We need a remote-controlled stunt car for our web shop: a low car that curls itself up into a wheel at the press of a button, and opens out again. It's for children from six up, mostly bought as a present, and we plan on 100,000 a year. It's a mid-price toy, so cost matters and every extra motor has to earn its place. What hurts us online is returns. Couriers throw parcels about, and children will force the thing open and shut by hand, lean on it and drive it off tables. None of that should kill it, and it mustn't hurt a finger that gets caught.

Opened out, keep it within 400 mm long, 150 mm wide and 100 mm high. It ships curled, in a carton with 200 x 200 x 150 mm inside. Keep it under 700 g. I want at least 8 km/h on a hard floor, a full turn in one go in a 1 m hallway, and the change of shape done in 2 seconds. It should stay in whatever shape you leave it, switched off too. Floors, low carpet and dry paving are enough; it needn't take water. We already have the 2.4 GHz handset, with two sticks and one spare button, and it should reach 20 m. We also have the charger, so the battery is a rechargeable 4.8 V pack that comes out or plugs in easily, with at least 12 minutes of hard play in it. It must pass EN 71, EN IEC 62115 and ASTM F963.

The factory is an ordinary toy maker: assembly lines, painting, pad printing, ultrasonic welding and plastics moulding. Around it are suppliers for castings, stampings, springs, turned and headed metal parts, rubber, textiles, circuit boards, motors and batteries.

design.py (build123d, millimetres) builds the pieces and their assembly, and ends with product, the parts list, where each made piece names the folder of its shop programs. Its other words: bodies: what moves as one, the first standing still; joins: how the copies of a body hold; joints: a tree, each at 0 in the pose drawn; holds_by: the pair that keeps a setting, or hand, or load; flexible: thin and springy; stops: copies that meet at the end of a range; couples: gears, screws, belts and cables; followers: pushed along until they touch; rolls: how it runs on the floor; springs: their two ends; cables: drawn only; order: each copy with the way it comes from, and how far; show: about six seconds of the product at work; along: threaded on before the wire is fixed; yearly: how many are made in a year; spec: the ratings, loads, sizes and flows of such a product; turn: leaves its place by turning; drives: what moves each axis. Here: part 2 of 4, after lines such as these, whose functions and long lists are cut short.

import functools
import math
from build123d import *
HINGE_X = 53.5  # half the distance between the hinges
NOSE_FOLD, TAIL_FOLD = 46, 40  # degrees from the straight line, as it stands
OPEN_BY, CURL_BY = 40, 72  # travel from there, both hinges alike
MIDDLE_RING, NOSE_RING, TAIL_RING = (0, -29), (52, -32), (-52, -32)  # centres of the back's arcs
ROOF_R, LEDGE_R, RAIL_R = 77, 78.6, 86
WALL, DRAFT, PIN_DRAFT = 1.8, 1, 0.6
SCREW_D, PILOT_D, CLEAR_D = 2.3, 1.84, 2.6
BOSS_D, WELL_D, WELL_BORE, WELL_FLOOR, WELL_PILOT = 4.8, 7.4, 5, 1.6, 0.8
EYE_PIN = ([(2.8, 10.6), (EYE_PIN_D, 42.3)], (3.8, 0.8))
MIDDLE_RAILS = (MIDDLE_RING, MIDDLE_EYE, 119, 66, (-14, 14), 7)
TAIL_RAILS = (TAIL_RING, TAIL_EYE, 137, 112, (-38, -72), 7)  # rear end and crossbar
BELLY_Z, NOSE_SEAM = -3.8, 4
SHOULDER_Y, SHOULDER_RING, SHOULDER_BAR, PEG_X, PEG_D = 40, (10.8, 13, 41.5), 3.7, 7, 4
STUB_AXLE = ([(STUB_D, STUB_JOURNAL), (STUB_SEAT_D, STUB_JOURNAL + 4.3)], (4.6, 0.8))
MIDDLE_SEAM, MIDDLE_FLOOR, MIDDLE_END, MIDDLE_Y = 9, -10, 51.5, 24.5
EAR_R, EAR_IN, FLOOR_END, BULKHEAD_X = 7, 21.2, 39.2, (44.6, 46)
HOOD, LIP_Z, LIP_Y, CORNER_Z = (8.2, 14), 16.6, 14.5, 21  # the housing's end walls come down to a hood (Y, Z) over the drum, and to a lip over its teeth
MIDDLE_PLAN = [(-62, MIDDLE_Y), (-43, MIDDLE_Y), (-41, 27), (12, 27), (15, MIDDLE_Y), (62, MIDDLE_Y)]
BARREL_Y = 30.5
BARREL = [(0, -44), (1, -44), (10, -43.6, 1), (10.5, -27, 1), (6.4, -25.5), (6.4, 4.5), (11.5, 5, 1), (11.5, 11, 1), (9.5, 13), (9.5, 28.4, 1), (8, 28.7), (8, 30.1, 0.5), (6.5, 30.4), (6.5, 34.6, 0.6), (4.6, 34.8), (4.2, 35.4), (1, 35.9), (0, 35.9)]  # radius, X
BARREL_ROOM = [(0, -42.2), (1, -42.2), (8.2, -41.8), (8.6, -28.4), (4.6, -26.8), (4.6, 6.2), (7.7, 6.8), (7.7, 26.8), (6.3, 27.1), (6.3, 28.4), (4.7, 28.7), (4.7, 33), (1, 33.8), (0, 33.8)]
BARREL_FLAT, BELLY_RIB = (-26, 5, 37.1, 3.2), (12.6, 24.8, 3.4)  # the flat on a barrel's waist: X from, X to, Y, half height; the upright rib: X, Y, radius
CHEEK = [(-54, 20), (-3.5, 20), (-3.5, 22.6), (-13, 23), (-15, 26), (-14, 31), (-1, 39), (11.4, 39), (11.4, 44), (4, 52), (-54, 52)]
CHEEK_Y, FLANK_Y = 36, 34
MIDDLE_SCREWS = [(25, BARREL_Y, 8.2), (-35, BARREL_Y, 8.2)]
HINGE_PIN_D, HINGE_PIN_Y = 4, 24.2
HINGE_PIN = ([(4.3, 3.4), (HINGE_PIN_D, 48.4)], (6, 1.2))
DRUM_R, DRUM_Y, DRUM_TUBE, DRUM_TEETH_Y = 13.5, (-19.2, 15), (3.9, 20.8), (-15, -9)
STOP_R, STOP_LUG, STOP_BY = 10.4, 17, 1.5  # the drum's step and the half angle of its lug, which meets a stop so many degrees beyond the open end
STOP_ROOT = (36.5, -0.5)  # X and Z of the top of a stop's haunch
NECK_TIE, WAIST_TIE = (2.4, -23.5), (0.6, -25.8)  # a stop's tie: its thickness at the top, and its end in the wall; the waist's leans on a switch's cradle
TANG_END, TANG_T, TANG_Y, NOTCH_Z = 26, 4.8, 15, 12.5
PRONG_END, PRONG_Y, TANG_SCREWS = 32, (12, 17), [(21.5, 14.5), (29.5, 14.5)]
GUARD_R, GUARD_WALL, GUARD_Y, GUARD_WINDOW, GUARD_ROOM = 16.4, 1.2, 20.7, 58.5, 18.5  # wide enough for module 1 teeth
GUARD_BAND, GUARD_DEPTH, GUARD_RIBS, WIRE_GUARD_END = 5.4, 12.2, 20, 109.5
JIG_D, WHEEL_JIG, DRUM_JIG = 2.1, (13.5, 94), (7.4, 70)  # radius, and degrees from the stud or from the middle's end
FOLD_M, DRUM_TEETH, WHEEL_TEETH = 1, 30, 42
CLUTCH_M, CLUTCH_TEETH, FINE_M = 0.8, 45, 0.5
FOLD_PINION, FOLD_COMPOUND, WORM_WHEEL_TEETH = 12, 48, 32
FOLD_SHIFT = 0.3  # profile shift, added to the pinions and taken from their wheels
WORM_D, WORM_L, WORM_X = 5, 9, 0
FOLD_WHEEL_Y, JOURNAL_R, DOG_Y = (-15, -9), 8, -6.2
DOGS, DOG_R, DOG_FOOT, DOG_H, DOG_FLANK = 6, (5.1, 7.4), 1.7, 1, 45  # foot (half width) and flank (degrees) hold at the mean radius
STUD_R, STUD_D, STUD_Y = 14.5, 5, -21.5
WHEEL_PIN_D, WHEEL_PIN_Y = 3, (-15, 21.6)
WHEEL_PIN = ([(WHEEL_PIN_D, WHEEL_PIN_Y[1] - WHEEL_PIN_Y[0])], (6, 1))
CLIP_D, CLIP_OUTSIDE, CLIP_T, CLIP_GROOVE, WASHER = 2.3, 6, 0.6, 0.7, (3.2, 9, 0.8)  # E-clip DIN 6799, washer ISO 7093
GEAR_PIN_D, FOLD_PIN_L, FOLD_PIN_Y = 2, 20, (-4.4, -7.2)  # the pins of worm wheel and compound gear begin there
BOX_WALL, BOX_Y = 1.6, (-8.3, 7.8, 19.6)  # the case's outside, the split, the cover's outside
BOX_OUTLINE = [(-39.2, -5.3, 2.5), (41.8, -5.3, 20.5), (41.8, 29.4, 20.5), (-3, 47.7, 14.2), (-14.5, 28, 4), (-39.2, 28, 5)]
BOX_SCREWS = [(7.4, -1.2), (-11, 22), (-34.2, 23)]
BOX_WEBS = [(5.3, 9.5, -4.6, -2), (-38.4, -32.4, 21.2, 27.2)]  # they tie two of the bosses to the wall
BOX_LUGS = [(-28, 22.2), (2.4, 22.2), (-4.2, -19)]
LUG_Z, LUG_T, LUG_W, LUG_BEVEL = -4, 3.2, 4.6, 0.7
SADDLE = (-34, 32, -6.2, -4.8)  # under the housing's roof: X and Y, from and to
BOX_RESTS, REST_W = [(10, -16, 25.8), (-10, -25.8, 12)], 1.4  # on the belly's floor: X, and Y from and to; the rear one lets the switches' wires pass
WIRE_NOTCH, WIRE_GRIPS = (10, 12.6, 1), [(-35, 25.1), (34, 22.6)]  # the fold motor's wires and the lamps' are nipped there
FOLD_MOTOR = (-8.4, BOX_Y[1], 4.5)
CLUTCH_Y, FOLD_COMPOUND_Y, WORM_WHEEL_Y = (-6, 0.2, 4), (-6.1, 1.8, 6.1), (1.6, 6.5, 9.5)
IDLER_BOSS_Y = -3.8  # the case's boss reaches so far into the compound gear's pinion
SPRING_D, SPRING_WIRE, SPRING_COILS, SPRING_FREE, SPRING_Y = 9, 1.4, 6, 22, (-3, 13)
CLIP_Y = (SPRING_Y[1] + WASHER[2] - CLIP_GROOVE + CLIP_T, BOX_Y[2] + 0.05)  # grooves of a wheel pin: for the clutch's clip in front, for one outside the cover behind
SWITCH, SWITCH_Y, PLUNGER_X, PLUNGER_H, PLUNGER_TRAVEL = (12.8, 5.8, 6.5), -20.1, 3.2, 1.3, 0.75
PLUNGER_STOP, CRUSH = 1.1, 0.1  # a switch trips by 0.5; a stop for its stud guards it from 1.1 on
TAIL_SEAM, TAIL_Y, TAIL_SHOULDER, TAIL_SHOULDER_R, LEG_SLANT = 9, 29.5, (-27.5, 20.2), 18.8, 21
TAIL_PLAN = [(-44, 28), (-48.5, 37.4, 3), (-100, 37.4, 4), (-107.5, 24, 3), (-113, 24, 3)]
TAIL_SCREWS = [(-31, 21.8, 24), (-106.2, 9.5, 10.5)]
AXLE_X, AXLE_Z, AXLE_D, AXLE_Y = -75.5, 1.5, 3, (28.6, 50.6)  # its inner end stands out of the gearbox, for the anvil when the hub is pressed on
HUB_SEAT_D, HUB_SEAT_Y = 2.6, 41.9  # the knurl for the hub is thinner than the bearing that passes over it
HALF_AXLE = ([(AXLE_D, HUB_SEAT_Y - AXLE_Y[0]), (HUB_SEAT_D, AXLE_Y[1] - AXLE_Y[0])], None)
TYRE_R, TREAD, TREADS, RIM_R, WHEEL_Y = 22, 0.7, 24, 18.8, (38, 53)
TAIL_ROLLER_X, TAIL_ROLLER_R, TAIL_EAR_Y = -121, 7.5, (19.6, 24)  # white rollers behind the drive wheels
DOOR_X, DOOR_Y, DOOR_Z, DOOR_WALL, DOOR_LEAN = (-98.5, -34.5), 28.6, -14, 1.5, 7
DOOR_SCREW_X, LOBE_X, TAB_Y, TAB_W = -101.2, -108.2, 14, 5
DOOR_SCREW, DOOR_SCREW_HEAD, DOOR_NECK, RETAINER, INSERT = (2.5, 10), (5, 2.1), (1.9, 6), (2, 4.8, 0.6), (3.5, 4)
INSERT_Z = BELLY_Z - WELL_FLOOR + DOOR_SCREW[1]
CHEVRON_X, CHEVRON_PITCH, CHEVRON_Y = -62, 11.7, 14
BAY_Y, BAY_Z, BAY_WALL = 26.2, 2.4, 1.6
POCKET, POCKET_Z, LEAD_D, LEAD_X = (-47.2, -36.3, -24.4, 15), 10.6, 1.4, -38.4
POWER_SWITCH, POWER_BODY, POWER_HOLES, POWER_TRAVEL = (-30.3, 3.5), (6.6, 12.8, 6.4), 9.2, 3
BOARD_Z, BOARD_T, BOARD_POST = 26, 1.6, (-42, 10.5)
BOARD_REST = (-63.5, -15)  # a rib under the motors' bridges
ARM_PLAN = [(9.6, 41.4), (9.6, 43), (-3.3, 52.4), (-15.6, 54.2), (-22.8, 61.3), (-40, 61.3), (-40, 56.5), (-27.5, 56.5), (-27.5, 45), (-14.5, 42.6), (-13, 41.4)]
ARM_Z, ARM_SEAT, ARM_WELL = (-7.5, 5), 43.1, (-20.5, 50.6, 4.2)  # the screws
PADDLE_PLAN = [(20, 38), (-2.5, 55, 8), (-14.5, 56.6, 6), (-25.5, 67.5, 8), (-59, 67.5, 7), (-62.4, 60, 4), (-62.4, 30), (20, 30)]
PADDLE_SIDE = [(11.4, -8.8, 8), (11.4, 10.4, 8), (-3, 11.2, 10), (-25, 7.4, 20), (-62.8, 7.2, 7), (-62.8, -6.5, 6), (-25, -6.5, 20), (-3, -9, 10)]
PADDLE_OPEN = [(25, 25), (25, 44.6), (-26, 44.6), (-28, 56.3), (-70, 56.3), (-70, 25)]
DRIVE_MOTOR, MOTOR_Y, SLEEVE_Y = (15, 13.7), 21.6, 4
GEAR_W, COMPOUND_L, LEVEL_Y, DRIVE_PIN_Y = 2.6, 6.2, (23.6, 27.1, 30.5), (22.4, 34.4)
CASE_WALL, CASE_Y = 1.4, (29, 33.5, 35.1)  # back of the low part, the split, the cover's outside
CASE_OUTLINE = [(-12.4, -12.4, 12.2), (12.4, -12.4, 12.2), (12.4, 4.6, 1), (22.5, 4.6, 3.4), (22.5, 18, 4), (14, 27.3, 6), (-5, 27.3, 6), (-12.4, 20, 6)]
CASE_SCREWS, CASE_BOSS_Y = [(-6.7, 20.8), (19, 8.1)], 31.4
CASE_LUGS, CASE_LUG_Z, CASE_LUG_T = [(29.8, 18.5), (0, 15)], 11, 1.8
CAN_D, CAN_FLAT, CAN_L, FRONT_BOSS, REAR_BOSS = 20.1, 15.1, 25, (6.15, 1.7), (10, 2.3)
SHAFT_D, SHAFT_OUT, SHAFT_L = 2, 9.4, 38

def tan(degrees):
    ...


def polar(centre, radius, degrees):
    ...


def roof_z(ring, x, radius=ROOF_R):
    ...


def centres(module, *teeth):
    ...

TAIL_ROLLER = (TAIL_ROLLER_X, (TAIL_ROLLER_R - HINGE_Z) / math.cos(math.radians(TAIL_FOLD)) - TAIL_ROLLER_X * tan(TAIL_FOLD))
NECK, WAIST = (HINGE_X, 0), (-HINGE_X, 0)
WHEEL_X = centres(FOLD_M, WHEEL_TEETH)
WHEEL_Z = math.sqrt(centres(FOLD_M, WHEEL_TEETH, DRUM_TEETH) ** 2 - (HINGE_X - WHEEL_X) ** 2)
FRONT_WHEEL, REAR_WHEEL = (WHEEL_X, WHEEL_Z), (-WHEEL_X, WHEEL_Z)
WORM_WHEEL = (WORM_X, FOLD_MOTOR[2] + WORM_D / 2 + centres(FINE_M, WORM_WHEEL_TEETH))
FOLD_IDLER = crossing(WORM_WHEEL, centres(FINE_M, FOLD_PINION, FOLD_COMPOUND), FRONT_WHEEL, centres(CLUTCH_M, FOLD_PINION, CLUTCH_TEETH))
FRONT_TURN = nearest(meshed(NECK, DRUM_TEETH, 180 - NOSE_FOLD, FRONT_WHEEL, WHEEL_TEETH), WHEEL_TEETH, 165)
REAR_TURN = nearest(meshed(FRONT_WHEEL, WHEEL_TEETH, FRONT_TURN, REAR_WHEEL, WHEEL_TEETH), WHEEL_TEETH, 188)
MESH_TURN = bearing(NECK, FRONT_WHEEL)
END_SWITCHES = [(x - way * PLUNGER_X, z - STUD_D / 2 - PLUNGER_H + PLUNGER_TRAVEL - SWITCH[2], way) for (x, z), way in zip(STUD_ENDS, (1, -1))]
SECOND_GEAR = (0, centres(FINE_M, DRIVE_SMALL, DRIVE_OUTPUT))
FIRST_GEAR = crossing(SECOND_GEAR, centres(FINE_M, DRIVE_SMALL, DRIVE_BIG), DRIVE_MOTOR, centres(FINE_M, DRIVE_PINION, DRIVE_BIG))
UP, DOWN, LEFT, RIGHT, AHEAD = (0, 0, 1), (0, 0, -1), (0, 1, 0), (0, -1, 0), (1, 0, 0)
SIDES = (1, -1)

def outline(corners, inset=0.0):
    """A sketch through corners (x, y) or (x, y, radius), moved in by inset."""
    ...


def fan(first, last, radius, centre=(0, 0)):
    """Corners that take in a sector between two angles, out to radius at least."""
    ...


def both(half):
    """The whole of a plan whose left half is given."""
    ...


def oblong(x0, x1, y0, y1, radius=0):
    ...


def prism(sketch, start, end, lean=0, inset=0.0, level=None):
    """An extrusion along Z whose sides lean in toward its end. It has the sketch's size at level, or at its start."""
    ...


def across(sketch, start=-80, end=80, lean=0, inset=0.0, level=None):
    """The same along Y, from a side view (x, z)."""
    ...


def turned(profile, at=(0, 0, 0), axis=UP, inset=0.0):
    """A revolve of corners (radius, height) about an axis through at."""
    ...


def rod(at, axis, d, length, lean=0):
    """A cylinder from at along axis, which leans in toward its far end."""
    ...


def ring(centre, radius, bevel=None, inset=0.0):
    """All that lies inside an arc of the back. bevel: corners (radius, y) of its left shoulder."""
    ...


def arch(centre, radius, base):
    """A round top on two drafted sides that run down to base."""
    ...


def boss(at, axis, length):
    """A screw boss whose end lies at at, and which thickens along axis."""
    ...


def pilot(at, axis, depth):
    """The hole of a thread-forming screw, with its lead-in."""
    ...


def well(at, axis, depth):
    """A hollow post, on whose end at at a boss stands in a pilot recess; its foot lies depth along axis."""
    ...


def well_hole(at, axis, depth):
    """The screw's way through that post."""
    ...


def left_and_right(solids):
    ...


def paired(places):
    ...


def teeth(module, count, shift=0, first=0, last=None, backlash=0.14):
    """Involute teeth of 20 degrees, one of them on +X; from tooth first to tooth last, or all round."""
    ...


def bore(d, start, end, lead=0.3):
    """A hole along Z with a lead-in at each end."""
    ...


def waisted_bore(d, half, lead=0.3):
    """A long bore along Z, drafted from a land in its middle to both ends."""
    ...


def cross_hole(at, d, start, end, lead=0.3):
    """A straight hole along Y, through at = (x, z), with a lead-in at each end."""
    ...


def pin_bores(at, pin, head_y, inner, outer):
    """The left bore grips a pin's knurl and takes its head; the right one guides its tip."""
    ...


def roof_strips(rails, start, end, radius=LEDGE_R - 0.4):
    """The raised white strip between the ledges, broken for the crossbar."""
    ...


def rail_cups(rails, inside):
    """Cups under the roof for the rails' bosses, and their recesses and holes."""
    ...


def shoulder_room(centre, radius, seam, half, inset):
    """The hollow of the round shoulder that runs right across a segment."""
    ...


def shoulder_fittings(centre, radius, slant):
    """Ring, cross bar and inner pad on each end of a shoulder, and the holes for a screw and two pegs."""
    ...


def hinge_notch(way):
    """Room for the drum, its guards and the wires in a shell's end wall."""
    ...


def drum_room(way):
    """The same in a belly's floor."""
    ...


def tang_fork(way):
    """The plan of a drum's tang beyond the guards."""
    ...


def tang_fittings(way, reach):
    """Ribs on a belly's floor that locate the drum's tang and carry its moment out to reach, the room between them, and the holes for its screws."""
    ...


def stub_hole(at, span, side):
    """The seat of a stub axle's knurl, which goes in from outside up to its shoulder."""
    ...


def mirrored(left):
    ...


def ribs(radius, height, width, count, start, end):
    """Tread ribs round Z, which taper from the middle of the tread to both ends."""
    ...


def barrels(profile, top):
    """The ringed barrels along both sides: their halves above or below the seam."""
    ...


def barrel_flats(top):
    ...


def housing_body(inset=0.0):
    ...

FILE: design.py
def housing_notches():
    """The open ends of the housing, round ears and drums."""
    side, steps = EAR_IN + 1.4, []
    for way, lip, corner in ((1, LIP_Y, CORNER_Z), (-1, side, CHEEK[0][1])):
        span = sorted((way * BULKHEAD_X[1], way * 80))
        steps += [prism(oblong(*span, -side, side), 0, HOOD[1])]
        steps += left_and_right([prism(oblong(*span, y, 40), 0, z, DRAFT, level=z) for y, z in ((HOOD[0], LIP_Z), (lip, corner))])
    ears = [[(-60, 0), (-44, 0), (-44.4, CHEEK[0][1]), (-60, CHEEK[0][1])], [(40.3, 0), (60, 0), (60, CORNER_Z), (MIDDLE_END - 0.7, CORNER_Z)]]
    return steps + left_and_right([across(ear, side - 1, 40) for ear in ears])


def housing_trim():
    """The left side's cheek plate, the fence beside its rail, a key on its barrel, and a rib on the front."""
    cheek = across(CHEEK, 21, CHEEK_Y) & prism(oblong(0.4 - MIDDLE_END, 20, 21.5, CHEEK_Y), 19, 54, DRAFT, level=20)
    fence = prism([(4, 20), (34, 20), (34, 22.2), (22, 22.2), (16.4, 28), (4, 28)], 36, 50, DRAFT, level=40)
    rib = prism(oblong(MIDDLE_END - 1.2, MIDDLE_END + 2.4, 4.2, 5.8), HOOD[1], 23, DRAFT)
    return [cheek & ring(MIDDLE_RING, ROOF_R, [(ROOF_R + 1.6, 31, 1), (ROOF_R - 3.6, CHEEK_Y + 0.2), (ROOF_R - 3.6, 40)]),
            fence & across([(0, 36), (33.6, 36), (31, 45.4, 2), (20, 47.4), (0, 47.4)]),
            prism(oblong(10, 18, BARREL_Y, BARREL_Y + 2.6), 17.4, 20.4, DRAFT),
            rib & across([(48, 13), (MIDDLE_END + 2.4, 13), (MIDDLE_END - 0.2, 22.4), (48, 22.4)])]


def bulkhead(way):
    """A wall behind each end of the housing, with a door for the drum and its guards."""
    wall = prism(oblong(*sorted(way * x for x in BULKHEAD_X), -34, 34), 45, MIDDLE_SEAM, PIN_DRAFT, level=20) & housing_body(WALL / 2)
    return wall - prism(oblong(-60, 60, -EAR_IN, EAR_IN), 0, LIP_Z, DRAFT, level=LIP_Z)


def saddle():
    """The rib that holds the fold gearbox down, close to its wheels."""
    return (prism(oblong(*SADDLE), roof_z(MIDDLE_RING, 0), WHEEL_Z, PIN_DRAFT) & housing_body(WALL / 2)) - fold_tray(BOX_Y[0])


def make_middle_housing():
    cups, cup_holes = rail_cups(MIDDLE_RAILS, ring(MIDDLE_RING, ROOF_R - WALL / 2))
    inside = housing_body(WALL / 2)
    with BuildPart() as part:
        add(housing_body())
        add([roof_strips(MIDDLE_RAILS, -44, 30), roof_strips(MIDDLE_RAILS, 33, 38, LEDGE_R + 0.5)])
        add(left_and_right(housing_trim()) + barrel_flats(True))
        add(housing_body(WALL), mode=Mode.SUBTRACT)
        add(housing_notches(), mode=Mode.SUBTRACT)
        add([bulkhead(1), bulkhead(-1), saddle(), *cups])
        for place in paired(MIDDLE_SCREWS):
            add(boss(place, UP, 40) & inside)
            add(pilot(place, UP, 8), mode=Mode.SUBTRACT)
        add(cup_holes, mode=Mode.SUBTRACT)
    return part.part


def belly_walls():
    return prism(both(MIDDLE_PLAN), MIDDLE_SEAM, MIDDLE_FLOOR, DRAFT)


def belly_room():
    half = [(-70, EAR_IN), (-41, EAR_IN), (-39.4, 27 - WALL), (11.3, 27 - WALL), (14.3, MIDDLE_Y - WALL), (39.5, MIDDLE_Y - WALL), (41, EAR_IN), (70, EAR_IN)]
    return prism(both(half), MIDDLE_SEAM + 1, MIDDLE_FLOOR + WALL, DRAFT, level=MIDDLE_SEAM)


def belly_side():
    """The belly's side, which ends in an ear round each hinge."""
    half = []
    for way in SIDES:
        hinge = (way * HINGE_X, 0)
        top, tip, low = (polar(hinge, EAR_R, 90 - way * a) for a in (15, 90, 168))
        half += [Edge.make_three_point_arc(top, tip, low), Edge.make_line(low, (way * (FLOOR_END - 1), MIDDLE_FLOOR)), Edge.make_line(top, (way * 46, MIDDLE_SEAM))]
    return across(Face(Wire([*half, Edge.make_line((-46, MIDDLE_SEAM), (46, MIDDLE_SEAM)), Edge.make_line((1 - FLOOR_END, MIDDLE_FLOOR), (FLOOR_END - 1, MIDDLE_FLOOR))])))


def belly_duct(inset=0.0):
    """The hollow block under the right barrel's waist."""
    return prism(oblong(-15.5, -9.5, -36, -22), MIDDLE_SEAM - 1.5 + inset, -7 + inset, DRAFT, inset)


def belly_pockets():
    """The hollows of the barrels' lower halves, outside the belly's wall."""
    wall = prism(both(MIDDLE_PLAN), MIDDLE_FLOOR, MIDDLE_SEAM + 1, DRAFT, level=MIDDLE_SEAM)
    return [half - wall for half in barrels(BARREL_ROOM, False)] + [belly_duct(1.6) - wall]


def hinge_bores():
    return [hole for at in (NECK, WAIST) for hole in pin_bores(at, HINGE_PIN, HINGE_PIN_Y, EAR_IN - 0.3, MIDDLE_Y - 0.1)]


def jig_notches():
    """Where a jig pin lies in the left ears."""
    x, z = polar(NECK, DRUM_JIG[0], 180 - DRUM_JIG[1])
    return [across(oblong(way * x - JIG_D / 2, way * x + JIG_D / 2, z - JIG_D / 2, z + 5, JIG_D / 2), EAR_IN - 1, MIDDLE_Y + 1) for way in SIDES]


def floor_end(way):
    """What a drum takes of the floor. The guards' windows bear on its bevel."""
    edge = lambda radius: polar(NECK, radius, MESH_TURN + GUARD_WINDOW - 0.7)
    knee = edge((HINGE_X - FLOOR_END) / -math.cos(math.radians(MESH_TURN + GUARD_WINDOW - 0.7)))
    return across([(way * x, z) for x, z in (edge(30), knee, (FLOOR_END, MIDDLE_FLOOR + WALL), (70, MIDDLE_FLOOR + WALL), (70, -20))], 0.4 - EAR_IN, EAR_IN - 0.4)


def switch_cradle(x, z, way):
    """An end switch's seat with four crush ribs, and beside it the stop for the fold wheel's stud."""
    (l, w, h), y, floor = SWITCH, SWITCH_Y, MIDDLE_FLOOR + WALL
    end, top = l / 2 + 1.3, z + h + PLUNGER_H - PLUNGER_STOP
    cradle = prism(oblong(x - end, x + end, -25.8, y + w / 2 + 1.2), floor - 0.8, z + 3, PIN_DRAFT, level=z + 3)
    stop = prism(oblong(*sorted((x + way * 1.2, x + way * (end - 0.3))), y + w / 2 + 0.2, FOLD_WHEEL_Y[0] - 0.5), floor - 0.8, top, PIN_DRAFT, level=top)
    seat = prism(oblong(x - l / 2 - 0.1, x + l / 2 + 0.1, y - w / 2 - 0.1, y + w / 2 + 0.1), z, z + 4)
    below = prism(oblong(x - l / 2 + 0.8, x + l / 2 - 0.8, y - w / 2 + 0.1, y + w / 2 - 0.1), z + 1, floor, DRAFT, level=z)
    gate = prism(oblong(*sorted((x - way * 4.5, x + way)), y, y + 8), z + 4, floor, DRAFT)
    crush = [turned([(0, -0.3), (0.5, -0.3), (0.5, 1.8), (0.2, 2.8), (0, 2.8)], (x + a * (l / 2 + 0.5 - CRUSH), y + b * 1.5, z)) for a in SIDES for b in SIDES]
    return cradle.fuse(stop).cut(seat, below, gate).fuse(*crush)


def open_stop(way, fold, thickness, wall):
    """A haunched block under a drum's lug, tied to the belly's wall beyond the guard. It takes the load of a hand that leans on the open toy past the gears."""
    floor, dip, (root, top) = MIDDLE_FLOOR + WALL, STOP_LUG - fold + OPEN_BY + STOP_BY, STOP_ROOT
    face = [polar(NECK, radius, 180 + dip) for radius in (STOP_R - 1, DRUM_R + 1)]
    tip, inner, back = polar(NECK, STOP_R + 0.5, 180 + dip)[0], DRUM_TEETH_Y[0] - 0.7, root - thickness
    block = [*face, (root, top), (back - 1, top), (back - 1, floor), (face[0][0], floor)], oblong(back, tip, DRUM_Y[0], inner)
    tie = [(FLOOR_END, floor), (root, top), (back - 1, top), (back - 1, floor)], oblong(back, tip, wall, inner)
    return [across([(way * x, z) for x, z in side]) & prism([(way * x, y) for x, y in plan], floor, 0, PIN_DRAFT) for side, plan in (block, tie)]


def wire_grip(x, wall):
    """A slotted rib that holds the lamps' wires against the belly's wall."""
    rib = prism(oblong(x - 0.6, x + 0.6, wall - 2.2, wall + 0.7), MIDDLE_FLOOR + 1, 6.4, PIN_DRAFT, level=6.4)
    return rib - prism(oblong(x - 2, x + 2, wall - 0.8, wall + 2), 3.5, 7)


def make_middle_belly():
    with BuildPart() as part:
        add(belly_walls() & belly_side())
        add(barrels(BARREL, False) + barrel_flats(False) + [belly_duct()])
        x, y, radius = BELLY_RIB
        add([rod((x, side * y, MIDDLE_SEAM - 5), DOWN, 2 * radius, MIDDLE_SEAM - 5 - MIDDLE_FLOOR, DRAFT) for side in SIDES])
        add([belly_room(), *belly_pockets(), *hinge_bores(), *jig_notches(), floor_end(1), floor_end(-1)], mode=Mode.SUBTRACT)
        add([switch_cradle(*switch) for switch in END_SWITCHES])
        add(open_stop(1, NOSE_FOLD, *NECK_TIE) + open_stop(-1, TAIL_FOLD, *WAIST_TIE))
        for x, y in BOX_LUGS:
            add(boss((x, y, LUG_Z), DOWN, LUG_Z - MIDDLE_FLOOR - 1))
            add(prism(oblong(x - 0.6, x + 0.6, *sorted((y, math.copysign(25.8, y)))), MIDDLE_FLOOR + 1, LUG_Z - 0.6, PIN_DRAFT))  # rib to the wall
            add(pilot((x, y, LUG_Z), DOWN, 5.3), mode=Mode.SUBTRACT)
        add([prism(oblong(x - REST_W / 2, x + REST_W / 2, y0, y1), MIDDLE_FLOOR + 1, BOX_OUTLINE[0][1], PIN_DRAFT) for x, y0, y1 in BOX_RESTS])
        add([wire_grip(*place) for place in WIRE_GRIPS])
        for place in paired(MIDDLE_SCREWS):
            add(well(place, DOWN, 10) & rod((-50, place[1], MIDDLE_SEAM), AHEAD, 18, 100))
            add(well_hole(place, DOWN, 11), mode=Mode.SUBTRACT)
    return part.part


# ---------------------------------------------------------------- hinges and fold drive
def make_hinge_drum():
    """Drawn with its tang toward +X. The tail's is the same, turned half round its pin."""
    (y0, y1), (t0, t1), (tube, end) = DRUM_Y, DRUM_TEETH_Y, DRUM_TUBE
    mid, slope, r = (t0 + t1) / 2, tan(PIN_DRAFT), DRUM_R - 0.05
    with BuildPart() as part:
        add(turned([(0, y0), (STOP_R - 0.1, y0, 0.5), (STOP_R, t0), (r - 0.05, t0), (r, mid), (r - (y1 - mid) * tan(DRAFT), y1, 0.5), (0, y1)], axis=LEFT))
        lug = [polar((0, 0), radius, 180 + side * STOP_LUG) for radius, side in ((STOP_R - 1, 1), (r - 0.1, 1), (r - 0.1, -1), (STOP_R - 1, -1))]
        add(across(lug, t0, y0, PIN_DRAFT))
        add(across(teeth(FOLD_M, DRUM_TEETH, first=DRUM_TEETH // 2 - 8, last=DRUM_TEETH // 2 + 8), t0, t1))
        add(across(oblong(r - 1, TANG_END - 1, -TANG_T / 2, TANG_T / 2), GUARD_DEPTH - GUARD_Y + 0.4, TANG_Y))  # the tang's neck, beside the gear guard
        add([prism(tang_fork(1), 0, side * TANG_T / 2, PIN_DRAFT) for side in SIDES])
        for near, far, rim in ((mid - 1.2, y0 - 1, STOP_R - 1.8), (mid + 1.2, end + 1, r - 2.3)):
            add(turned([(tube, near), (rim, near), (rim + abs(far - near) * slope, far), (0, far), (0, near)], axis=LEFT), mode=Mode.SUBTRACT)
        add(turned([(0, -end), (tube, -end), (tube + 0.2, mid), (tube - 0.25, end), (0, end)], axis=LEFT))
        add(waisted_bore(HINGE_PIN_D + 0.15, end).rotate(Axis.X, 90), mode=Mode.SUBTRACT)
        for turn in (180 - DRUM_JIG[1] + NOSE_FOLD, 180 + DRUM_JIG[1] - TAIL_FOLD):
            add(cross_hole(polar((0, 0), DRUM_JIG[0], turn), JIG_D, mid - 1.2, mid + 1.2, 0.05), mode=Mode.SUBTRACT)
        for x, y in paired(TANG_SCREWS):
            add(bore(PILOT_D, -TANG_T / 2, TANG_T / 2, 0.2).translate((x, y, 0)), mode=Mode.SUBTRACT)
    return part.part


def guard(depth, arcs):
    """A ribbed ring on the end of a drum's tube. Z = 0 is its outer face, and its window faces +X. arcs: (from, to, depth) of its skirt on one side."""
    slope, hole, outer = tan(PIN_DRAFT) * (depth - GUARD_WALL), DRUM_TUBE[0] + 0.15, GUARD_R + GUARD_WALL + 0.1
    cup = turned([(hole, 0), (outer - 0.5, 0), (outer, 0.5), (outer, GUARD_WALL), (outer - slope, depth), (GUARD_R + slope, depth), (GUARD_R, GUARD_WALL), (hole + 0.3, GUARD_WALL), (hole, GUARD_WALL - 0.3)])
    rib = prism(oblong(outer - 0.6, outer + 0.35, -1.8, 1.8), GUARD_WALL, GUARD_BAND - 0.4, DRAFT)
    sectors = [prism(fan(*sorted((side * first, side * last)), outer + 1), 0, reach, PIN_DRAFT, level=GUARD_WALL) for first, last, reach in arcs for side in SIDES]
    return cup.fuse(*(rib.rotate(Axis.Z, k * 360 / GUARD_RIBS) for k in range(GUARD_RIBS))) & rod((0, 0, 0), UP, 2 * GUARD_R - 1.2, GUARD_WALL).fuse(*sectors)


def make_gear_guard():
    with BuildPart() as part:
        add(guard(GUARD_DEPTH, [(GUARD_WINDOW, 185, GUARD_DEPTH)]))
    return part.part


def make_wire_guard():
    """Open toward the middle and toward nose or tail, for the wires. Keys at the window's edges reach the floor and the housing's lip."""
    key = GUARD_BAND + 2.3
    with BuildPart() as part:
        add(guard(key, [(GUARD_WINDOW, WIRE_GUARD_END, GUARD_BAND), (GUARD_WINDOW, GUARD_WINDOW + 9, key)]))
        add(prism(fan(-GUARD_WINDOW, GUARD_WINDOW, GUARD_R), 0, GUARD_WALL) - rod((0, 0, 0), UP, 2 * DRUM_TUBE[0] + 3.6, GUARD_WALL), mode=Mode.SUBTRACT)
    return part.part


def dogs(grow=0.0):
    """The clutch's dogs. They widen with the radius, so that their flanks bear all along as they climb; their pockets are longer at both ends."""
    mean, top, longer = sum(DOG_R) / 2, DOG_Y + DOG_H + grow, 0.4 * bool(grow)
    foot = DOG_FOOT + grow
    crest = foot - (top - DOG_Y) * tan(DOG_FLANK)
    sections = [Wire.make_polygon([(r, side * half * r / mean, z) for side, half, z in ((-1, foot, DOG_Y), (1, foot, DOG_Y), (1, crest, top), (-1, crest, top))]) for r in (DOG_R[0] - 1, DOG_R[1] + 1)]
    dog = Solid.make_loft(sections, ruled=True) & turned(oblong(DOG_R[0] - longer, DOG_R[1] + longer, DOG_Y, top))
    return [dog.rotate(Axis.Z, k * 360 / DOGS) for k in range(DOGS)]


def wheel_coring():
    return turned([(3.3, FOLD_WHEEL_Y[0]), (JOURNAL_R - 1.6, FOLD_WHEEL_Y[0]), (JOURNAL_R - 1.75, DOG_Y - 2), (3.45, DOG_Y - 2)])


def make_fold_wheel():
    (y0, y1), rim = FOLD_WHEEL_Y, WHEEL_X - 3.4
    with BuildPart() as part:
        extrude(teeth(FOLD_M, WHEEL_TEETH).translate((0, 0, y0)), amount=y1 - y0, dir=UP)
        add(turned([(JOURNAL_R + 1.6, y0 + 2), (rim - 0.1, y0 + 2), (rim, y1), (JOURNAL_R + 1.5, y1)]), mode=Mode.SUBTRACT)
        add(turned([(0, y1), (JOURNAL_R + 1.5, y1), (JOURNAL_R + 1.5, BOX_Y[0] - 0.2), (JOURNAL_R, BOX_Y[0] - 0.2), (JOURNAL_R - 0.04, DOG_Y - 0.3), (JOURNAL_R - 0.3, DOG_Y), (0, DOG_Y)]))
        add(wheel_coring(), mode=Mode.SUBTRACT)
        add(dogs())
        add(turned([(1.2, y0 + 0.5), (STUD_D / 2 + 0.04, y0 + 0.5), (STUD_D / 2 - 0.04, STUD_Y, 0.4), (1.3, STUD_Y)], (STUD_R, 0, 0)))
        add([bore(WHEEL_PIN_D + 0.15, y0, DOG_Y), bore(JIG_D, y0, y0 + 2).translate(polar((0, 0), *WHEEL_JIG))], mode=Mode.SUBTRACT)
    return part.part


def make_clutch_gear():
    (y0, y1, hub), seat, rim = CLUTCH_Y, SPRING_Y[0], centres(CLUTCH_M, CLUTCH_TEETH) - 3.4
    with BuildPart() as part:
        extrude(teeth(CLUTCH_M, CLUTCH_TEETH, -FOLD_SHIFT).translate((0, 0, y0)), amount=y1 - y0, dir=UP)
        add(rod((0, 0, DOG_Y), UP, 2 * JOURNAL_R + 2.6, 1))  # face with the dogs' pockets
        add(turned([(0, seat), (rim - 0.1, seat), (rim, y1), (0, y1)]), mode=Mode.SUBTRACT)
        add(turned([(0, seat), (2.95, seat), (2.85, hub - 0.4), (2.5, hub), (0, hub)]))  # guides the spring
        add(dogs(0.06), mode=Mode.SUBTRACT)
        add(bore(WHEEL_PIN_D + 0.15, DOG_Y, hub), mode=Mode.SUBTRACT)
    return part.part


def cluster(first, second, levels):
    """Two gears (module, teeth, shift) in one piece, free on a pin."""
    with BuildPart() as part:
        for gear, start, end in zip((first, second), levels, levels[1:]):
            extrude(teeth(*gear).translate((0, 0, start)), amount=end - start, dir=UP)
        add(bore(GEAR_PIN_D + 0.1, levels[0], levels[-1], 0.2), mode=Mode.SUBTRACT)
    return part.part


def make_fold_compound():
    with BuildPart() as part:
        add(cluster((CLUTCH_M, FOLD_PINION, FOLD_SHIFT), (FINE_M, FOLD_COMPOUND, -FOLD_SHIFT), FOLD_COMPOUND_Y))
        add(rod((0, 0, IDLER_BOSS_Y + 0.25), DOWN, 4.7, 3, -DRAFT), mode=Mode.SUBTRACT)
    return part.part


def make_worm_wheel():
    """Straight teeth, with play enough for the worm's lead of 5.7 degrees."""
    return cluster((FINE_M, FOLD_PINION, FOLD_SHIFT), (FINE_M, WORM_WHEEL_TEETH), WORM_WHEEL_Y)


WORM_LEAD = math.pi * FINE_M


def make_worm():
    """Single start, right hand; a groove crosses +X at the middle of its length."""
    root, top = WORM_D / 2 - 1.25 * FINE_M, WORM_D / 2 + FINE_M
    width = lambda r: WORM_LEAD / 4 + 0.05 + (r - WORM_D / 2) * tan(20)
    section = outline([(root, -width(root)), (top + 0.1, -width(top + 0.1)), (top + 0.1, width(top + 0.1)), (root, width(root))]).rotate(Axis.X, 90)
    groove = Solid.sweep(section, Wire([Edge.make_helix(WORM_LEAD, WORM_LEAD, WORM_D / 2)]), is_frenet=True)
    with BuildPart() as part:
        Cylinder(top, WORM_L, rotation=(0, 0, 90))
        for k in range(-4, 4):
            add(groove.translate((0, 0, k * WORM_LEAD)), mode=Mode.SUBTRACT)
        Cylinder(SHAFT_D / 2 - 0.02, WORM_L, mode=Mode.SUBTRACT)
    return part.part


def fold_tray(floor, inset=0.0):
    way = math.copysign(1, floor - BOX_Y[1])
    return across(BOX_OUTLINE, BOX_Y[1] - way * bool(inset), floor - way * inset, PIN_DRAFT, inset, BOX_Y[1])


def motor_ribs(floor):
    """Two ribs of a gearbox half that take the fold motor's bosses."""
    (x, y, z), way, solids = FOLD_MOTOR, math.copysign(1, floor - BOX_Y[1]), []
    for x0, top, d in ((x + 0.15, z + 4.2, FRONT_BOSS[0]), (x - CAN_L - 1.35, z + 2, REAR_BOSS[0])):
        rib = across(oblong(x0, x0 + 1.2, BOX_OUTLINE[0][1] + 0.7, top), floor - way, y, PIN_DRAFT, level=y)
        solids.append(rib - rod((x0 - 1, y, z), AHEAD, d + 0.15, 3.2))
    return solids


def fold_lug(x, y):
    """A slotted foot of the fold gearbox."""
    way = math.copysign(1, y)
    root = BOX_Y[2] - 1 if way > 0 else BOX_Y[0] + 1
    x0, x1, top = x - LUG_W / 2, x + LUG_W / 2, LUG_Z + LUG_T
    foot = across([(x0, LUG_Z), (x1, LUG_Z), (x1, top), (x0 + LUG_BEVEL, top), (x0, top - LUG_BEVEL)], root, y + way * 2.4, PIN_DRAFT, level=y)
    return foot - prism(oblong(x - CLEAR_D / 2, x + CLEAR_D / 2, *sorted((y - way * CLEAR_D / 2, y + way * 6)), CLEAR_D / 2), LUG_Z - 1, top + 1)


def pin_seat(mouth, axis, depth):
    """A blind hole for a gear pin, with its lead-in."""
    r = GEAR_PIN_D / 2 + 0.025
    return turned([(0, 0), (r + 0.35, 0), (r, 0.35), (r, depth), (0, depth)], mouth, axis)


def make_fold_case():
    floor, split, _ = BOX_Y
    with BuildPart() as part:
        add(fold_tray(floor))
        add(fold_tray(floor, BOX_WALL), mode=Mode.SUBTRACT)
        add(motor_ribs(floor))
        for (x, z), end, pin in zip((WORM_WHEEL, FOLD_IDLER), (WORM_WHEEL_Y[0] - 0.25, IDLER_BOSS_Y), FOLD_PIN_Y):
            add(rod((x, end, z), RIGHT, 4.1, end - floor - 1, -PIN_DRAFT))
            add(pin_seat((x, end, z), RIGHT, end - pin + 0.05), mode=Mode.SUBTRACT)
        add([across(oblong(*web), split - 0.4, floor + 1, -PIN_DRAFT) & fold_tray(floor, BOX_WALL / 2) for web in BOX_WEBS])
        for x, z in BOX_SCREWS:
            add(boss((x, split + WELL_PILOT, z), RIGHT, split - floor))
            add(pilot((x, split + WELL_PILOT, z), RIGHT, 13), mode=Mode.SUBTRACT)
        for wheel, turn in ((FRONT_WHEEL, FRONT_TURN), (REAR_WHEEL, REAR_TURN)):
            for at, d in ((wheel, 2 * JOURNAL_R + 0.2), (polar(wheel, WHEEL_JIG[0], turn + WHEEL_JIG[1]), JIG_D)):
                add(cross_hole(at, d, floor, floor + BOX_WALL, 0.2), mode=Mode.SUBTRACT)
        add([fold_lug(x, y) for x, y in BOX_LUGS if y < 0])
    return part.part


def cover_wells():
    return [well_hole((x, BOX_Y[1] + WELL_PILOT, z), LEFT, BOX_Y[2] - BOX_Y[1]) for x, z in BOX_SCREWS]


def wire_notch():
    """The way out for the fold motor's wires."""
    return across(oblong(-41, -36.5, *WIRE_NOTCH[:2]), BOX_Y[1] - 1, BOX_Y[1] + WIRE_NOTCH[2])


def make_fold_cover():
    _, split, floor = BOX_Y
    with BuildPart() as part:
        add(fold_tray(floor))
        add(fold_tray(floor, BOX_WALL), mode=Mode.SUBTRACT)
        add(motor_ribs(floor))
        for (x, z), end, pin in zip((WORM_WHEEL, FOLD_IDLER), (WORM_WHEEL_Y[-1], FOLD_COMPOUND_Y[-1]), FOLD_PIN_Y):
            add(rod((x, end + 0.25, z), LEFT, 4.1, floor - end - 1, -PIN_DRAFT))
            add(pin_seat((x, end + 0.25, z), LEFT, pin + FOLD_PIN_L - end - 0.2), mode=Mode.SUBTRACT)
        for x, z in (FRONT_WHEEL, REAR_WHEEL):
            add(rod((x, floor - 3.6, z), LEFT, 6, 3, -DRAFT))
            add(cross_hole((x, z), WHEEL_PIN_D + 0.15, floor - 3.6, floor, 0.4), mode=Mode.SUBTRACT)
        add([well((x, split + WELL_PILOT, z), LEFT, floor - split - 1.6) & across(BOX_OUTLINE, inset=0.4) for x, z in BOX_SCREWS])
        add([fold_lug(x, y) for x, y in BOX_LUGS if y > 0])
        add(cover_wells(), mode=Mode.SUBTRACT)
        add(wire_notch(), mode=Mode.SUBTRACT)
    return part.part


def make_clutch_spring():
    with BuildPart() as part:
        with BuildSketch():
            Circle(SPRING_D / 2)
            Circle(SPRING_D / 2 - SPRING_WIRE, mode=Mode.SUBTRACT)
        extrude(amount=SPRING_Y[1] - SPRING_Y[0])
    return part.part


# ---------------------------------------------------------------- steel pins
def pin_profile(steps, head, ramp=0.4, lead=0.3):
    """Corners (radius, z) of a pin from z = 0 up; its head lies below. ramp: the length of the cone between two steps."""
    first, r, length = steps[0][0] / 2, steps[-1][0] / 2, steps[-1][1]
    corners = [(0, -head[1]), (head[0] / 2 - 0.25, -head[1]), (head[0] / 2, 0.25 - head[1]), (head[0] / 2, 0), (first, 0)] if head else [(0, 0), (first - lead, 0), (first, lead)]
    for (d, end), (thinner, _) in zip(steps, steps[1:]):
        corners += [(d / 2, end - ramp), (thinner / 2, end)]
    return corners + [(r, length - lead), (r - lead, length), (0, length)]


def plain_pin(*sizes, **more):
    with BuildPart() as part:
        with BuildSketch(Plane.XZ):
            Polygon(*pin_profile(*sizes, **more), align=None)
        revolve(axis=Axis.Z)
    return part.part


def make_hinge_pin():
    return plain_pin(*HINGE_PIN)


def make_eye_pin():
    return plain_pin(*EYE_PIN)


def make_half_axle():
    return plain_pin(*HALF_AXLE)


def make_stub_axle():
    return plain_pin(*STUB_AXLE, ramp=0)


def make_wheel_pin():
    with BuildPart() as part:
        add(plain_pin(*WHEEL_PIN))
        for y in CLIP_Y:  # grooves for an E-clip, DIN 6799
            add(turned(oblong(CLIP_D / 2, WHEEL_PIN_D, 0, CLIP_GROOVE), (0, 0, y - WHEEL_PIN_Y[0])), mode=Mode.SUBTRACT)
    return part.part


# ---------------------------------------------------------------- tail
TAIL_FRONT = TAIL_SHOULDER[0] + TAIL_SHOULDER_R + 0.4

def shoulder_pockets():
    """Under each end of the tail's shoulder the mould's core leaves a pocket."""
    (x, z), disc = TAIL_SHOULDER, SHOULDER_Y - WALL - 0.2
    between = prism(oblong(-60, 0, TAIL_Y, disc), -5, 40, DRAFT, level=TAIL_SEAM)
    pocket = between & (across(arch(TAIL_SHOULDER, TAIL_SHOULDER_R - WALL, -5)) + across(oblong(x - TAIL_SHOULDER_R - 1, 0, -5, z - 3)))
    return [pocket, pocket.mirror(Plane.XZ)]


@functools.cache
def tail_body(inset=0.0):
    base, (x, z) = TAIL_SEAM - bool(inset), TAIL_SHOULDER
    with BuildPart() as part:
        if inset:
            add(shoulder_room(TAIL_SHOULDER, TAIL_SHOULDER_R + 0.2, TAIL_SEAM, TAIL_Y, inset))
        else:
            add(across(arch(TAIL_SHOULDER, TAIL_SHOULDER_R + 0.2, TAIL_SEAM)) & prism(oblong(-60, 0, -TAIL_Y - 0.8, TAIL_Y + 0.8), TAIL_SEAM, 50, DRAFT))
            for side in SIDES:
                add(turned([(0, TAIL_Y - 1), (TAIL_SHOULDER_R, TAIL_Y - 1), (TAIL_SHOULDER_R, SHOULDER_Y - 1.2), (TAIL_SHOULDER_R - 2, SHOULDER_Y), (0, SHOULDER_Y)], (x, 0, z), (0, side, 0)) - prism(oblong(-60, 0, -TAIL_Y - 1, TAIL_Y + 1), -5, TAIL_SEAM))
            add(shoulder_pockets(), mode=Mode.SUBTRACT)
        add(prism(both([(-11.5, 20.8), (-111, 20.8)]), base, 50, DRAFT, inset, TAIL_SEAM) & ring(TAIL_RING, ROOF_R - inset))
        bevel = [(ROOF_R - 0.6, 20.4), (ROOF_R - 1.6, 34.4, 4), (ROOF_R - 5.6, 38), (ROOF_R - 5.6, 45)]
        add(prism(both([(-38, 26), *TAIL_PLAN]), base, 48, DRAFT, inset, TAIL_SEAM) & ring(TAIL_RING, ROOF_R, bevel, inset))
    return part.part


def make_tail_body():
    fittings, face_holes = shoulder_fittings(TAIL_SHOULDER, TAIL_SHOULDER_R, LEG_SLANT)
    cups, cup_holes = rail_cups(TAIL_RAILS, ring(TAIL_RING, ROOF_R - WALL / 2))
    with BuildPart() as part:
        add(tail_body())
        add(roof_strips(TAIL_RAILS, -104, -16))
        add(tail_body(WALL), mode=Mode.SUBTRACT)
        add(hinge_notch(-1), mode=Mode.SUBTRACT)
        add(fittings + cups)
        for side in SIDES:  # ribs that take a knock on the wheels from the gearboxes
            x, _ = on_drive(side, 4.5, 0)
            add(prism(oblong(x - 0.55, x + 0.55, *sorted((side * 24, side * 37))), AXLE_Z + CASE_OUTLINE[5][1] + 0.15, 48, -PIN_DRAFT) & tail_body(WALL / 2))
        for place in paired(TAIL_SCREWS):
            add(boss(place, UP, 14) & tail_body(WALL / 2))
            add(pilot(place, UP, 8), mode=Mode.SUBTRACT)
        add(face_holes + cup_holes, mode=Mode.SUBTRACT)
    return part.part


@functools.cache
def tail_tray(inset=0.0):
    plan = [(TAIL_FRONT, TAIL_Y), (-44.7, TAIL_Y), *TAIL_PLAN[1:]]
    side = [(TAIL_FRONT + 3, 2.2), (-DRUM_R - 0.7, BELLY_Z, 2), (-109.4, BELLY_Z), (-116, 3.6), (-116, 20), (TAIL_FRONT + 3, 20)]
    return prism(both(plan), TAIL_SEAM + bool(inset), BELLY_Z - 1, DRAFT, inset, TAIL_SEAM) & across(side, inset=inset)


def bay(grow=0.0):
    """The battery's room, open below."""
    return prism(oblong(DOOR_X[0] + 1.7, DOOR_X[1] - 1.7, -BAY_Y, BAY_Y), BELLY_Z + (1 if grow else -1), BAY_Z + grow, DRAFT, -grow, BELLY_Z)


def pocket(grow=0.0):
    """The room over the bay in which the battery's connector and its leads are stowed."""
    return prism(oblong(*POCKET), BAY_Z + (0.5 if grow else -1), POCKET_Z + grow, PIN_DRAFT, -grow, BAY_Z)


def on_drive(side, x, y):
    """A point of the left or right drive's plan in the tail's."""
    return (AXLE_X + side * x, side * y)


def chassis_hollows():
    """What is sunk into the chassis from below."""
    x, _ = POWER_SWITCH
    posts = [rod((px, py, POCKET_Z - 1), UP, 4.4, 7.4, PIN_DRAFT) for px, py in paired([BOARD_POST])]
    wells = [well_hole(place, DOWN, place[2] - BELLY_Z) for place in paired(TAIL_SCREWS)]
    panel = prism(oblong(x - 3, x + 3.5, -11, 11), BELLY_Z - 1, BELLY_Z + 0.5)
    tabs = [prism(oblong(DOOR_X[1] - 2.2, DOOR_X[1] + 0.2, side * TAB_Y - TAB_W / 2 - 0.2, side * TAB_Y + TAB_W / 2 + 0.2), BELLY_Z - 1, 1, PIN_DRAFT, level=BELLY_Z) for side in SIDES]
    nip = prism(oblong(LEAD_X - LEAD_D / 2 + 0.05, LEAD_X + LEAD_D / 2 - 0.05, -LEAD_D, 3), POCKET_Z - 1, POCKET_Z + BAY_WALL)  # grips the socket's leads, which go in at its round end
    r, seat, back, shoulder = DOOR_SCREW[0] / 2 + 0.1, RETAINER[1] / 2 + 0.2, BELLY_Z + RETAINER[2] + 0.2, INSERT_Z - INSERT[1]
    door = turned([(0, BELLY_Z - 1), (seat, BELLY_Z - 1), (seat, back), (r + 0.4, back), (r, back + 0.6), (r, shoulder), (0, shoulder)], (DOOR_SCREW_X, 0, 0))
    return [bay(), pocket(), nip, rod((LEAD_X, 3.4, POCKET_Z - 1), UP, 2.8, BAY_WALL + 1), *posts, *wells, panel, *tabs, door]


def chassis_openings():
    """What runs right through the chassis: the drum's room, the gearboxes' and the switch's knob."""
    x, _ = POWER_SWITCH
    cuts = [oblong(x - 1.8, x + 1.8, -3.3, 3.3)]
    cuts += [oblong(AXLE_X - 12.7, AXLE_X + 12.7, *sorted((side * (CASE_Y[0] - 0.3), side * 45))) for side in SIDES]
    return [drum_room(-1), *(prism(cut, TAIL_SEAM + 1, BELLY_Z - 1, DRAFT, level=BELLY_Z) for cut in cuts)]


def tail_ear(side):
    (x, z), (y0, y1) = TAIL_ROLLER, sorted(side * y for y in TAIL_EAR_Y)
    root, r = TAIL_PLAN[-1][0] + 3, 3.6
    top, low = polar(TAIL_ROLLER, r, 70), polar(TAIL_ROLLER, r, 240)
    sketch = Face(Wire([Edge.make_three_point_arc(top, (x - r, z), low), *Wire.make_polygon([low, (root - 1.2, BELLY_Z + 2.6), (root, BELLY_Z + 2.6), (root, TAIL_SEAM), (root - 4, TAIL_SEAM), top], close=False).edges()]))
    return across(sketch) & prism(oblong(x - 9, root + 5, y0, y1), z + 6, BELLY_Z, PIN_DRAFT, level=z)


def make_tail_chassis():
    frame, tang_holes = tang_fittings(-1, 1.5 - TAIL_SCREWS[0][0])  # its ribs end in the front wells
    roof, floor = BAY_Z + BAY_WALL, BELLY_Z + 1
    with BuildPart() as part:
        add(tail_tray())
        add([tail_ear(side) for side in SIDES])
        add(tail_tray(WALL), mode=Mode.SUBTRACT)
        add([bay(BAY_WALL), pocket(BAY_WALL), *frame])
        add([well(place, DOWN, place[2] - floor) for place in paired(TAIL_SCREWS)])
        add(rod((DOOR_SCREW_X, 0, INSERT_Z), DOWN, 2 * INSERT[0], INSERT_Z - floor, -PIN_DRAFT))
        r = INSERT[0] / 2 - 0.02
        add(turned([(0, -INSERT[1]), (r, -INSERT[1]), (r, -0.3), (r + 0.3, 0), (0, 0)], (DOOR_SCREW_X, 0, INSERT_Z)), mode=Mode.SUBTRACT)
        x, y = BOARD_REST
        add(prism(oblong(x - 0.6, x + 0.6, y - 2, y + 2), roof - 1, BOARD_Z, PIN_DRAFT, level=BOARD_Z))
        for side in SIDES:
            x, y = BOARD_POST[0], side * BOARD_POST[1]
            add(turned([(0, POCKET_Z + 1), (3.6, POCKET_Z + 1), (3.5, 18.4), (BOSS_D / 2 + 0.1, 19), (BOSS_D / 2, BOARD_Z), (0, BOARD_Z)], (x, y, 0)))
            add(pilot((x, y, BOARD_Z), DOWN, 7.4), mode=Mode.SUBTRACT)
            places = [(*on_drive(side, *lug), AXLE_Z + CASE_LUG_Z) for lug in CASE_LUGS] + [(POWER_SWITCH[0], side * POWER_HOLES, POWER_SWITCH[1])]
            for place in places:
                base = roof - 1 if DOOR_X[0] < place[0] < DOOR_X[1] else floor
                add(boss(place, DOWN, place[2] - base))
                add(pilot(place, DOWN, min(7.4, place[2] - base - 0.2)), mode=Mode.SUBTRACT)
            x, y = on_drive(side, DRIVE_MOTOR[0], MOTOR_Y - CAN_L - REAR_BOSS[1] - 0.9)
            add(prism(oblong(x - 3.5, x + 3.5, y - 0.65, y + 0.65), roof - 1, AXLE_Z + DRIVE_MOTOR[1] - SHAFT_D, PIN_DRAFT, level=DRIVE_MOTOR[1]))  # stops the motor's rear boss, below its shaft
            add(stub_hole(TAIL_ROLLER, TAIL_EAR_Y, side), mode=Mode.SUBTRACT)
        add(chassis_hollows() + chassis_openings() + tang_holes, mode=Mode.SUBTRACT)
    return part.part


def door_tray(inset=0.0):
    x0, x1 = DOOR_X
    plan = [(x1, DOOR_Y - 2.2), (x1 - 2.2, DOOR_Y), (x0, DOOR_Y, 2.5 + inset), (x0, 17.5), (LOBE_X - 1.4, 0, 18)]
    return prism(both(plan), BELLY_Z + bool(inset), DOOR_Z + inset, DOOR_LEAN, inset, BELLY_Z)


def door_hollows():
    """The slot round the screw's head, and three chevrons."""
    r = DOOR_SCREW_HEAD[0] / 2 + 0.2
    slot = prism(oblong(DOOR_SCREW_X - r, DOOR_SCREW_X + r, -5, 5, r), DOOR_Z - 1, BELLY_Z - WELL_FLOOR, PIN_DRAFT, level=BELLY_Z - WELL_FLOOR)
    tips = [CHEVRON_X - k * CHEVRON_PITCH for k in range(3)]
    chevrons = [prism(both([(x, 0), (x + 10, CHEVRON_Y), (x + 15, CHEVRON_Y), (x + 5, 0)]), DOOR_Z - 1, DOOR_Z + 0.5) for x in tips]
    return [slot, rod((DOOR_SCREW_X, 0, BELLY_Z), DOWN, DOOR_SCREW[0] + 0.2, 3), *chevrons]


def make_battery_door():
    with BuildPart() as part:
        add(door_tray())
        chamfer(part.edges().group_by(Axis.Z)[0], 0.8)
        add(door_tray(DOOR_WALL), mode=Mode.SUBTRACT)
        add(prism(oblong(LOBE_X - 2, DOOR_X[0] + 1.9, -6.3, 6.3), DOOR_Z + 1, BELLY_Z, PIN_DRAFT, level=BELLY_Z) & door_tray(DOOR_WALL / 2))
        for side in SIDES:
            x, over = DOOR_X[1], BELLY_Z + WALL + 0.1
            hook = [(x - 1.5, BELLY_Z), (x, BELLY_Z), (x, over), (x + 1.6, over), (x + 1.6, over + 0.6), (x + 1, over + 1.1), (x - 1.5, over + 1.1)]
            add(across(hook, side * TAB_Y - TAB_W / 2, side * TAB_Y + TAB_W / 2))
        add(door_hollows(), mode=Mode.SUBTRACT)
    return part.part


def arm_room():
    """The side arm is a tray, open below and toward its paddle."""
    plan = [(8.2, ARM_SEAT), (8.2, 70), (-20, 70), (-23.5, 59.9), (-38.6, 59.9), (-38.6, 57.9), (-25.9, 57.9), (-25.9, 46.3), (-13.6, 44.1), (-12.4, ARM_SEAT)]
    return prism(plan, ARM_Z[0] - 1, ARM_Z[1] - 1.6, PIN_DRAFT, level=0)


def arm_body():
    return prism(ARM_PLAN, *ARM_Z, PIN_DRAFT, level=0)


def arm_corner():
    """The arm's lower front corner is bevelled, to stay behind the paddle's round end."""
    return across([(5.5, ARM_Z[0] - 1), (12, ARM_Z[0] - 1), (12, ARM_Z[0] + 5.5)])


def arm_hollows():
    """The seat of the paddle's post, and its screw's hole."""
    return [rod(ARM_WELL, UP, WELL_D + 0.2, 5, -DRAFT), pilot(ARM_WELL, DOWN, 7)]


def make_left_arm():
    face, (x, y, z) = SHOULDER_RING[2], ARM_WELL
    with BuildPart() as part:
        add(arm_body())
        add(across(oblong(-20, 20, -20, 20), 30, face), mode=Mode.SUBTRACT)  # flat seat on the shoulder
        add([arm_room(), arm_corner()], mode=Mode.SUBTRACT)
        add(prism(oblong(-10.6, -9.4, ARM_SEAT - 0.5, 53.5), ARM_Z[1] - 1, ARM_Z[0] + 3, PIN_DRAFT))  # rib
        add(rod((x, y, z - 1.4), UP, WELL_D + 3.6, ARM_Z[1] - z + 0.6, -PIN_DRAFT) & arm_body())
        add(boss((x, y, z - 8), UP, 7))
        for way in SIDES:
            add(turned([(0, -0.5), (PEG_D / 2, -0.5), (PEG_D / 2, 2.7), (PEG_D / 2 - 0.3, 3), (0, 3)], (way * PEG_X, face, 0), RIGHT))
        add([*arm_hollows(), rod((0, face, 0), LEFT, CLEAR_D, 3)], mode=Mode.SUBTRACT)
    return part.part


def make_right_arm():
    return mirrored(make_left_arm())


def paddle_walls(inset=0.0):
    return prism(PADDLE_PLAN, -12, 12, DRAFT, inset, 0)


def paddle_openings():
    """Where the paddle has no roof, and its inner side."""
    top = ARM_Z[1] + 0.1
    inner = [prism(oblong(-70, x1, 20, y1), -12, 12, PIN_DRAFT, level=top) for x1, y1 in ((-40, 56.3), (30, SHOULDER_RING[2] + 0.3))]
    return [paddle_walls(2) & prism(PADDLE_OPEN, -12, 12, PIN_DRAFT, level=top), *inner]


def make_left_paddle():
    (x, y, z), top, tip = ARM_WELL, ARM_Z[1] + 0.1, PADDLE_PLAN[-2][0]
    with BuildPart() as part:
        add(paddle_walls() & across(PADDLE_SIDE))
        add(paddle_walls(2) & across([(30, -13), (30, top), (tip + 1, top, 5), (tip + 1, -13)]), mode=Mode.SUBTRACT)
        add(paddle_openings(), mode=Mode.SUBTRACT)
        add(paddle_walls(2) & across(oblong(-27, 30, top + 2.5, 13)), mode=Mode.SUBTRACT)
        for wall in (oblong(tip + 1.1, -21.4, 61.7, 62.9), oblong(tip + 1.1, -40.4, 56.5, 57.7), oblong(-45.1, -43.9, 62, 68)):
            add(prism(wall, top + 0.6, -6.5, PIN_DRAFT, level=0) & across(PADDLE_SIDE) & paddle_walls(1))
        add(rod(ARM_WELL, UP, WELL_D, top - z + 0.5, -PIN_DRAFT))
        add(well_hole(ARM_WELL, UP, 10), mode=Mode.SUBTRACT)
    return part.part


def make_right_paddle():
    return mirrored(make_left_paddle())


RIM_SLOPE = 0.15


def make_hub():
    y0, y1 = WHEEL_Y
    web, inner = y0 + 5, RIM_R - 2
    with BuildPart() as part:
        add(turned([(inner + 0.1, y0), (RIM_R + 1.6, y0), (RIM_R + 1.6, y0 + 1.2), (RIM_R + RIM_SLOPE, y0 + 1.2), (RIM_R, y1, 0.9), (inner - 0.3, y1, 0.9), (inner - 0.5, web + 1.6),
                    (3.6, web + 1.6), (3.4, y1 - 1, 1), (0, y1 - 1), (0, web - 1.2), (3.3, web - 1.2), (3.5, web), (inner, web)]))
        for k in range(8):
            spoke = prism(oblong(3, inner, -0.7, 0.7), web + 1, y1, PIN_DRAFT) & across([(2, web), (inner + 1, web), (inner + 1, y1 - 3), (9, y1 - 5), (2, y1 - 2.5)])
            add(spoke.rotate(Axis.Z, 45 * k))
        add(turned([(0, web - 1.2), (HUB_SEAT_D / 2 + 0.3, web - 1.2), (HUB_SEAT_D / 2 - 0.02, web - 0.9), (HUB_SEAT_D / 2 - 0.02, AXLE_Y[1]), (0, AXLE_Y[1])]), mode=Mode.SUBTRACT)
    return part.part


TYRE_Y = (WHEEL_Y[0] + 1.2, WHEEL_Y[1] - 0.3)


def make_tyre():
    (y0, y1), grip = TYRE_Y, 0.45  # stretched by 2.4 % on its rim
    with BuildPart() as part:
        add(turned([(RIM_R + RIM_SLOPE - grip, y0), (TYRE_R - 0.1, y0, 1), (TYRE_R, (y0 + y1) / 2), (TYRE_R - 0.1, y1, 1.8), (RIM_R - grip, y1, 0.4)]))
        add(ribs(TYRE_R, TREAD, 2.2, TREADS, y0 + 1.8, y1 - 1.8))
    return part.part


# ---------------------------------------------------------------- wheel drive
def can_sketch(at=(0, 0), grow=0.0):
    """The section of a 130 motor's can."""
    r, flat = CAN_D / 2 + grow, CAN_FLAT / 2 + grow
    x = math.sqrt(r * r - flat * flat)
    edges = [Edge.make_three_point_arc((s * x, -flat), (s * r, 0), (s * x, flat)) for s in SIDES] + [Edge.make_line((-x, s * flat), (x, s * flat)) for s in SIDES]
    return Face(Wire(edges)).translate((*at, 0))


CASE_STEP = 4.2  # above it the case is deep enough for the compound gears


def case_body(inset=0.0):
    low, split, _ = CASE_Y
    deep = across(oblong(-30, 30, CASE_STEP, 40), split + 2, 10, PIN_DRAFT, inset, low)
    if inset:
        return across(CASE_OUTLINE, split + 1, MOTOR_Y + inset, PIN_DRAFT, inset, split) & (deep + across(oblong(-30, 30, -20, 20), low + min(inset, 1.2), split + 2))
    return across(CASE_OUTLINE, MOTOR_Y, split, PIN_DRAFT, level=split) & (deep + across(oblong(-30, 30, -20, 20), low, split + 2))


def make_drive_case():
    low, split, _ = CASE_Y
    with BuildPart() as part:
        add(case_body())
        add(across(can_sketch(DRIVE_MOTOR, 0.1 + CASE_WALL), MOTOR_Y + CASE_WALL, SLEEVE_Y, PIN_DRAFT, level=SLEEVE_Y + 4))
        for x, y in CASE_LUGS:
            x0, x1 = sorted((x + math.copysign(2.8, x - DRIVE_MOTOR[0]), DRIVE_MOTOR[0] + math.copysign(10.5, x - DRIVE_MOTOR[0])))
            add(across(oblong(x0, x1, CASE_LUG_Z, CASE_LUG_Z + CASE_LUG_T), MOTOR_Y + 0.3, y - 2.4, PIN_DRAFT, level=y))
            add(prism(oblong(x - CLEAR_D / 2, x + CLEAR_D / 2, y - 6, y + CLEAR_D / 2, CLEAR_D / 2), CASE_LUG_Z - 1, CASE_LUG_Z + 3), mode=Mode.SUBTRACT)
        add(case_body(CASE_WALL), mode=Mode.SUBTRACT)
        add(across(can_sketch(DRIVE_MOTOR, 0.1), 0, MOTOR_Y, PIN_DRAFT, level=MOTOR_Y), mode=Mode.SUBTRACT)
        for (x, z), level in zip((FIRST_GEAR, SECOND_GEAR), LEVEL_Y):
            add(rod((x, level - 0.15, z), RIGHT, 4.2, level - MOTOR_Y - 1, -DRAFT))
            add(rod((x, DRIVE_PIN_Y[0] - 0.1, z), LEFT, GEAR_PIN_D + 0.05, 8), mode=Mode.SUBTRACT)
        for x, z in CASE_SCREWS:
            add(rod((x, CASE_BOSS_Y, z), LEFT, WELL_D + 0.4, 4, -DRAFT), mode=Mode.SUBTRACT)
            add(boss((x, CASE_BOSS_Y, z), RIGHT, CASE_BOSS_Y - MOTOR_Y - 1))
            add(pilot((x, CASE_BOSS_Y, z), RIGHT, 8), mode=Mode.SUBTRACT)
        add(cross_hole(DRIVE_MOTOR, FRONT_BOSS[0] + 0.15, MOTOR_Y, MOTOR_Y + CASE_WALL, 0.2), mode=Mode.SUBTRACT)
        add(cross_hole((0, 0), AXLE_D + 0.1, low, low + 1.2, 0.15), mode=Mode.SUBTRACT)
    return part.part


def cover_recesses():
    """The cover's screws lie in wells, so that their heads stay inside the tail."""
    return [well_hole((x, CASE_BOSS_Y, z), LEFT, 5) for x, z in CASE_SCREWS]
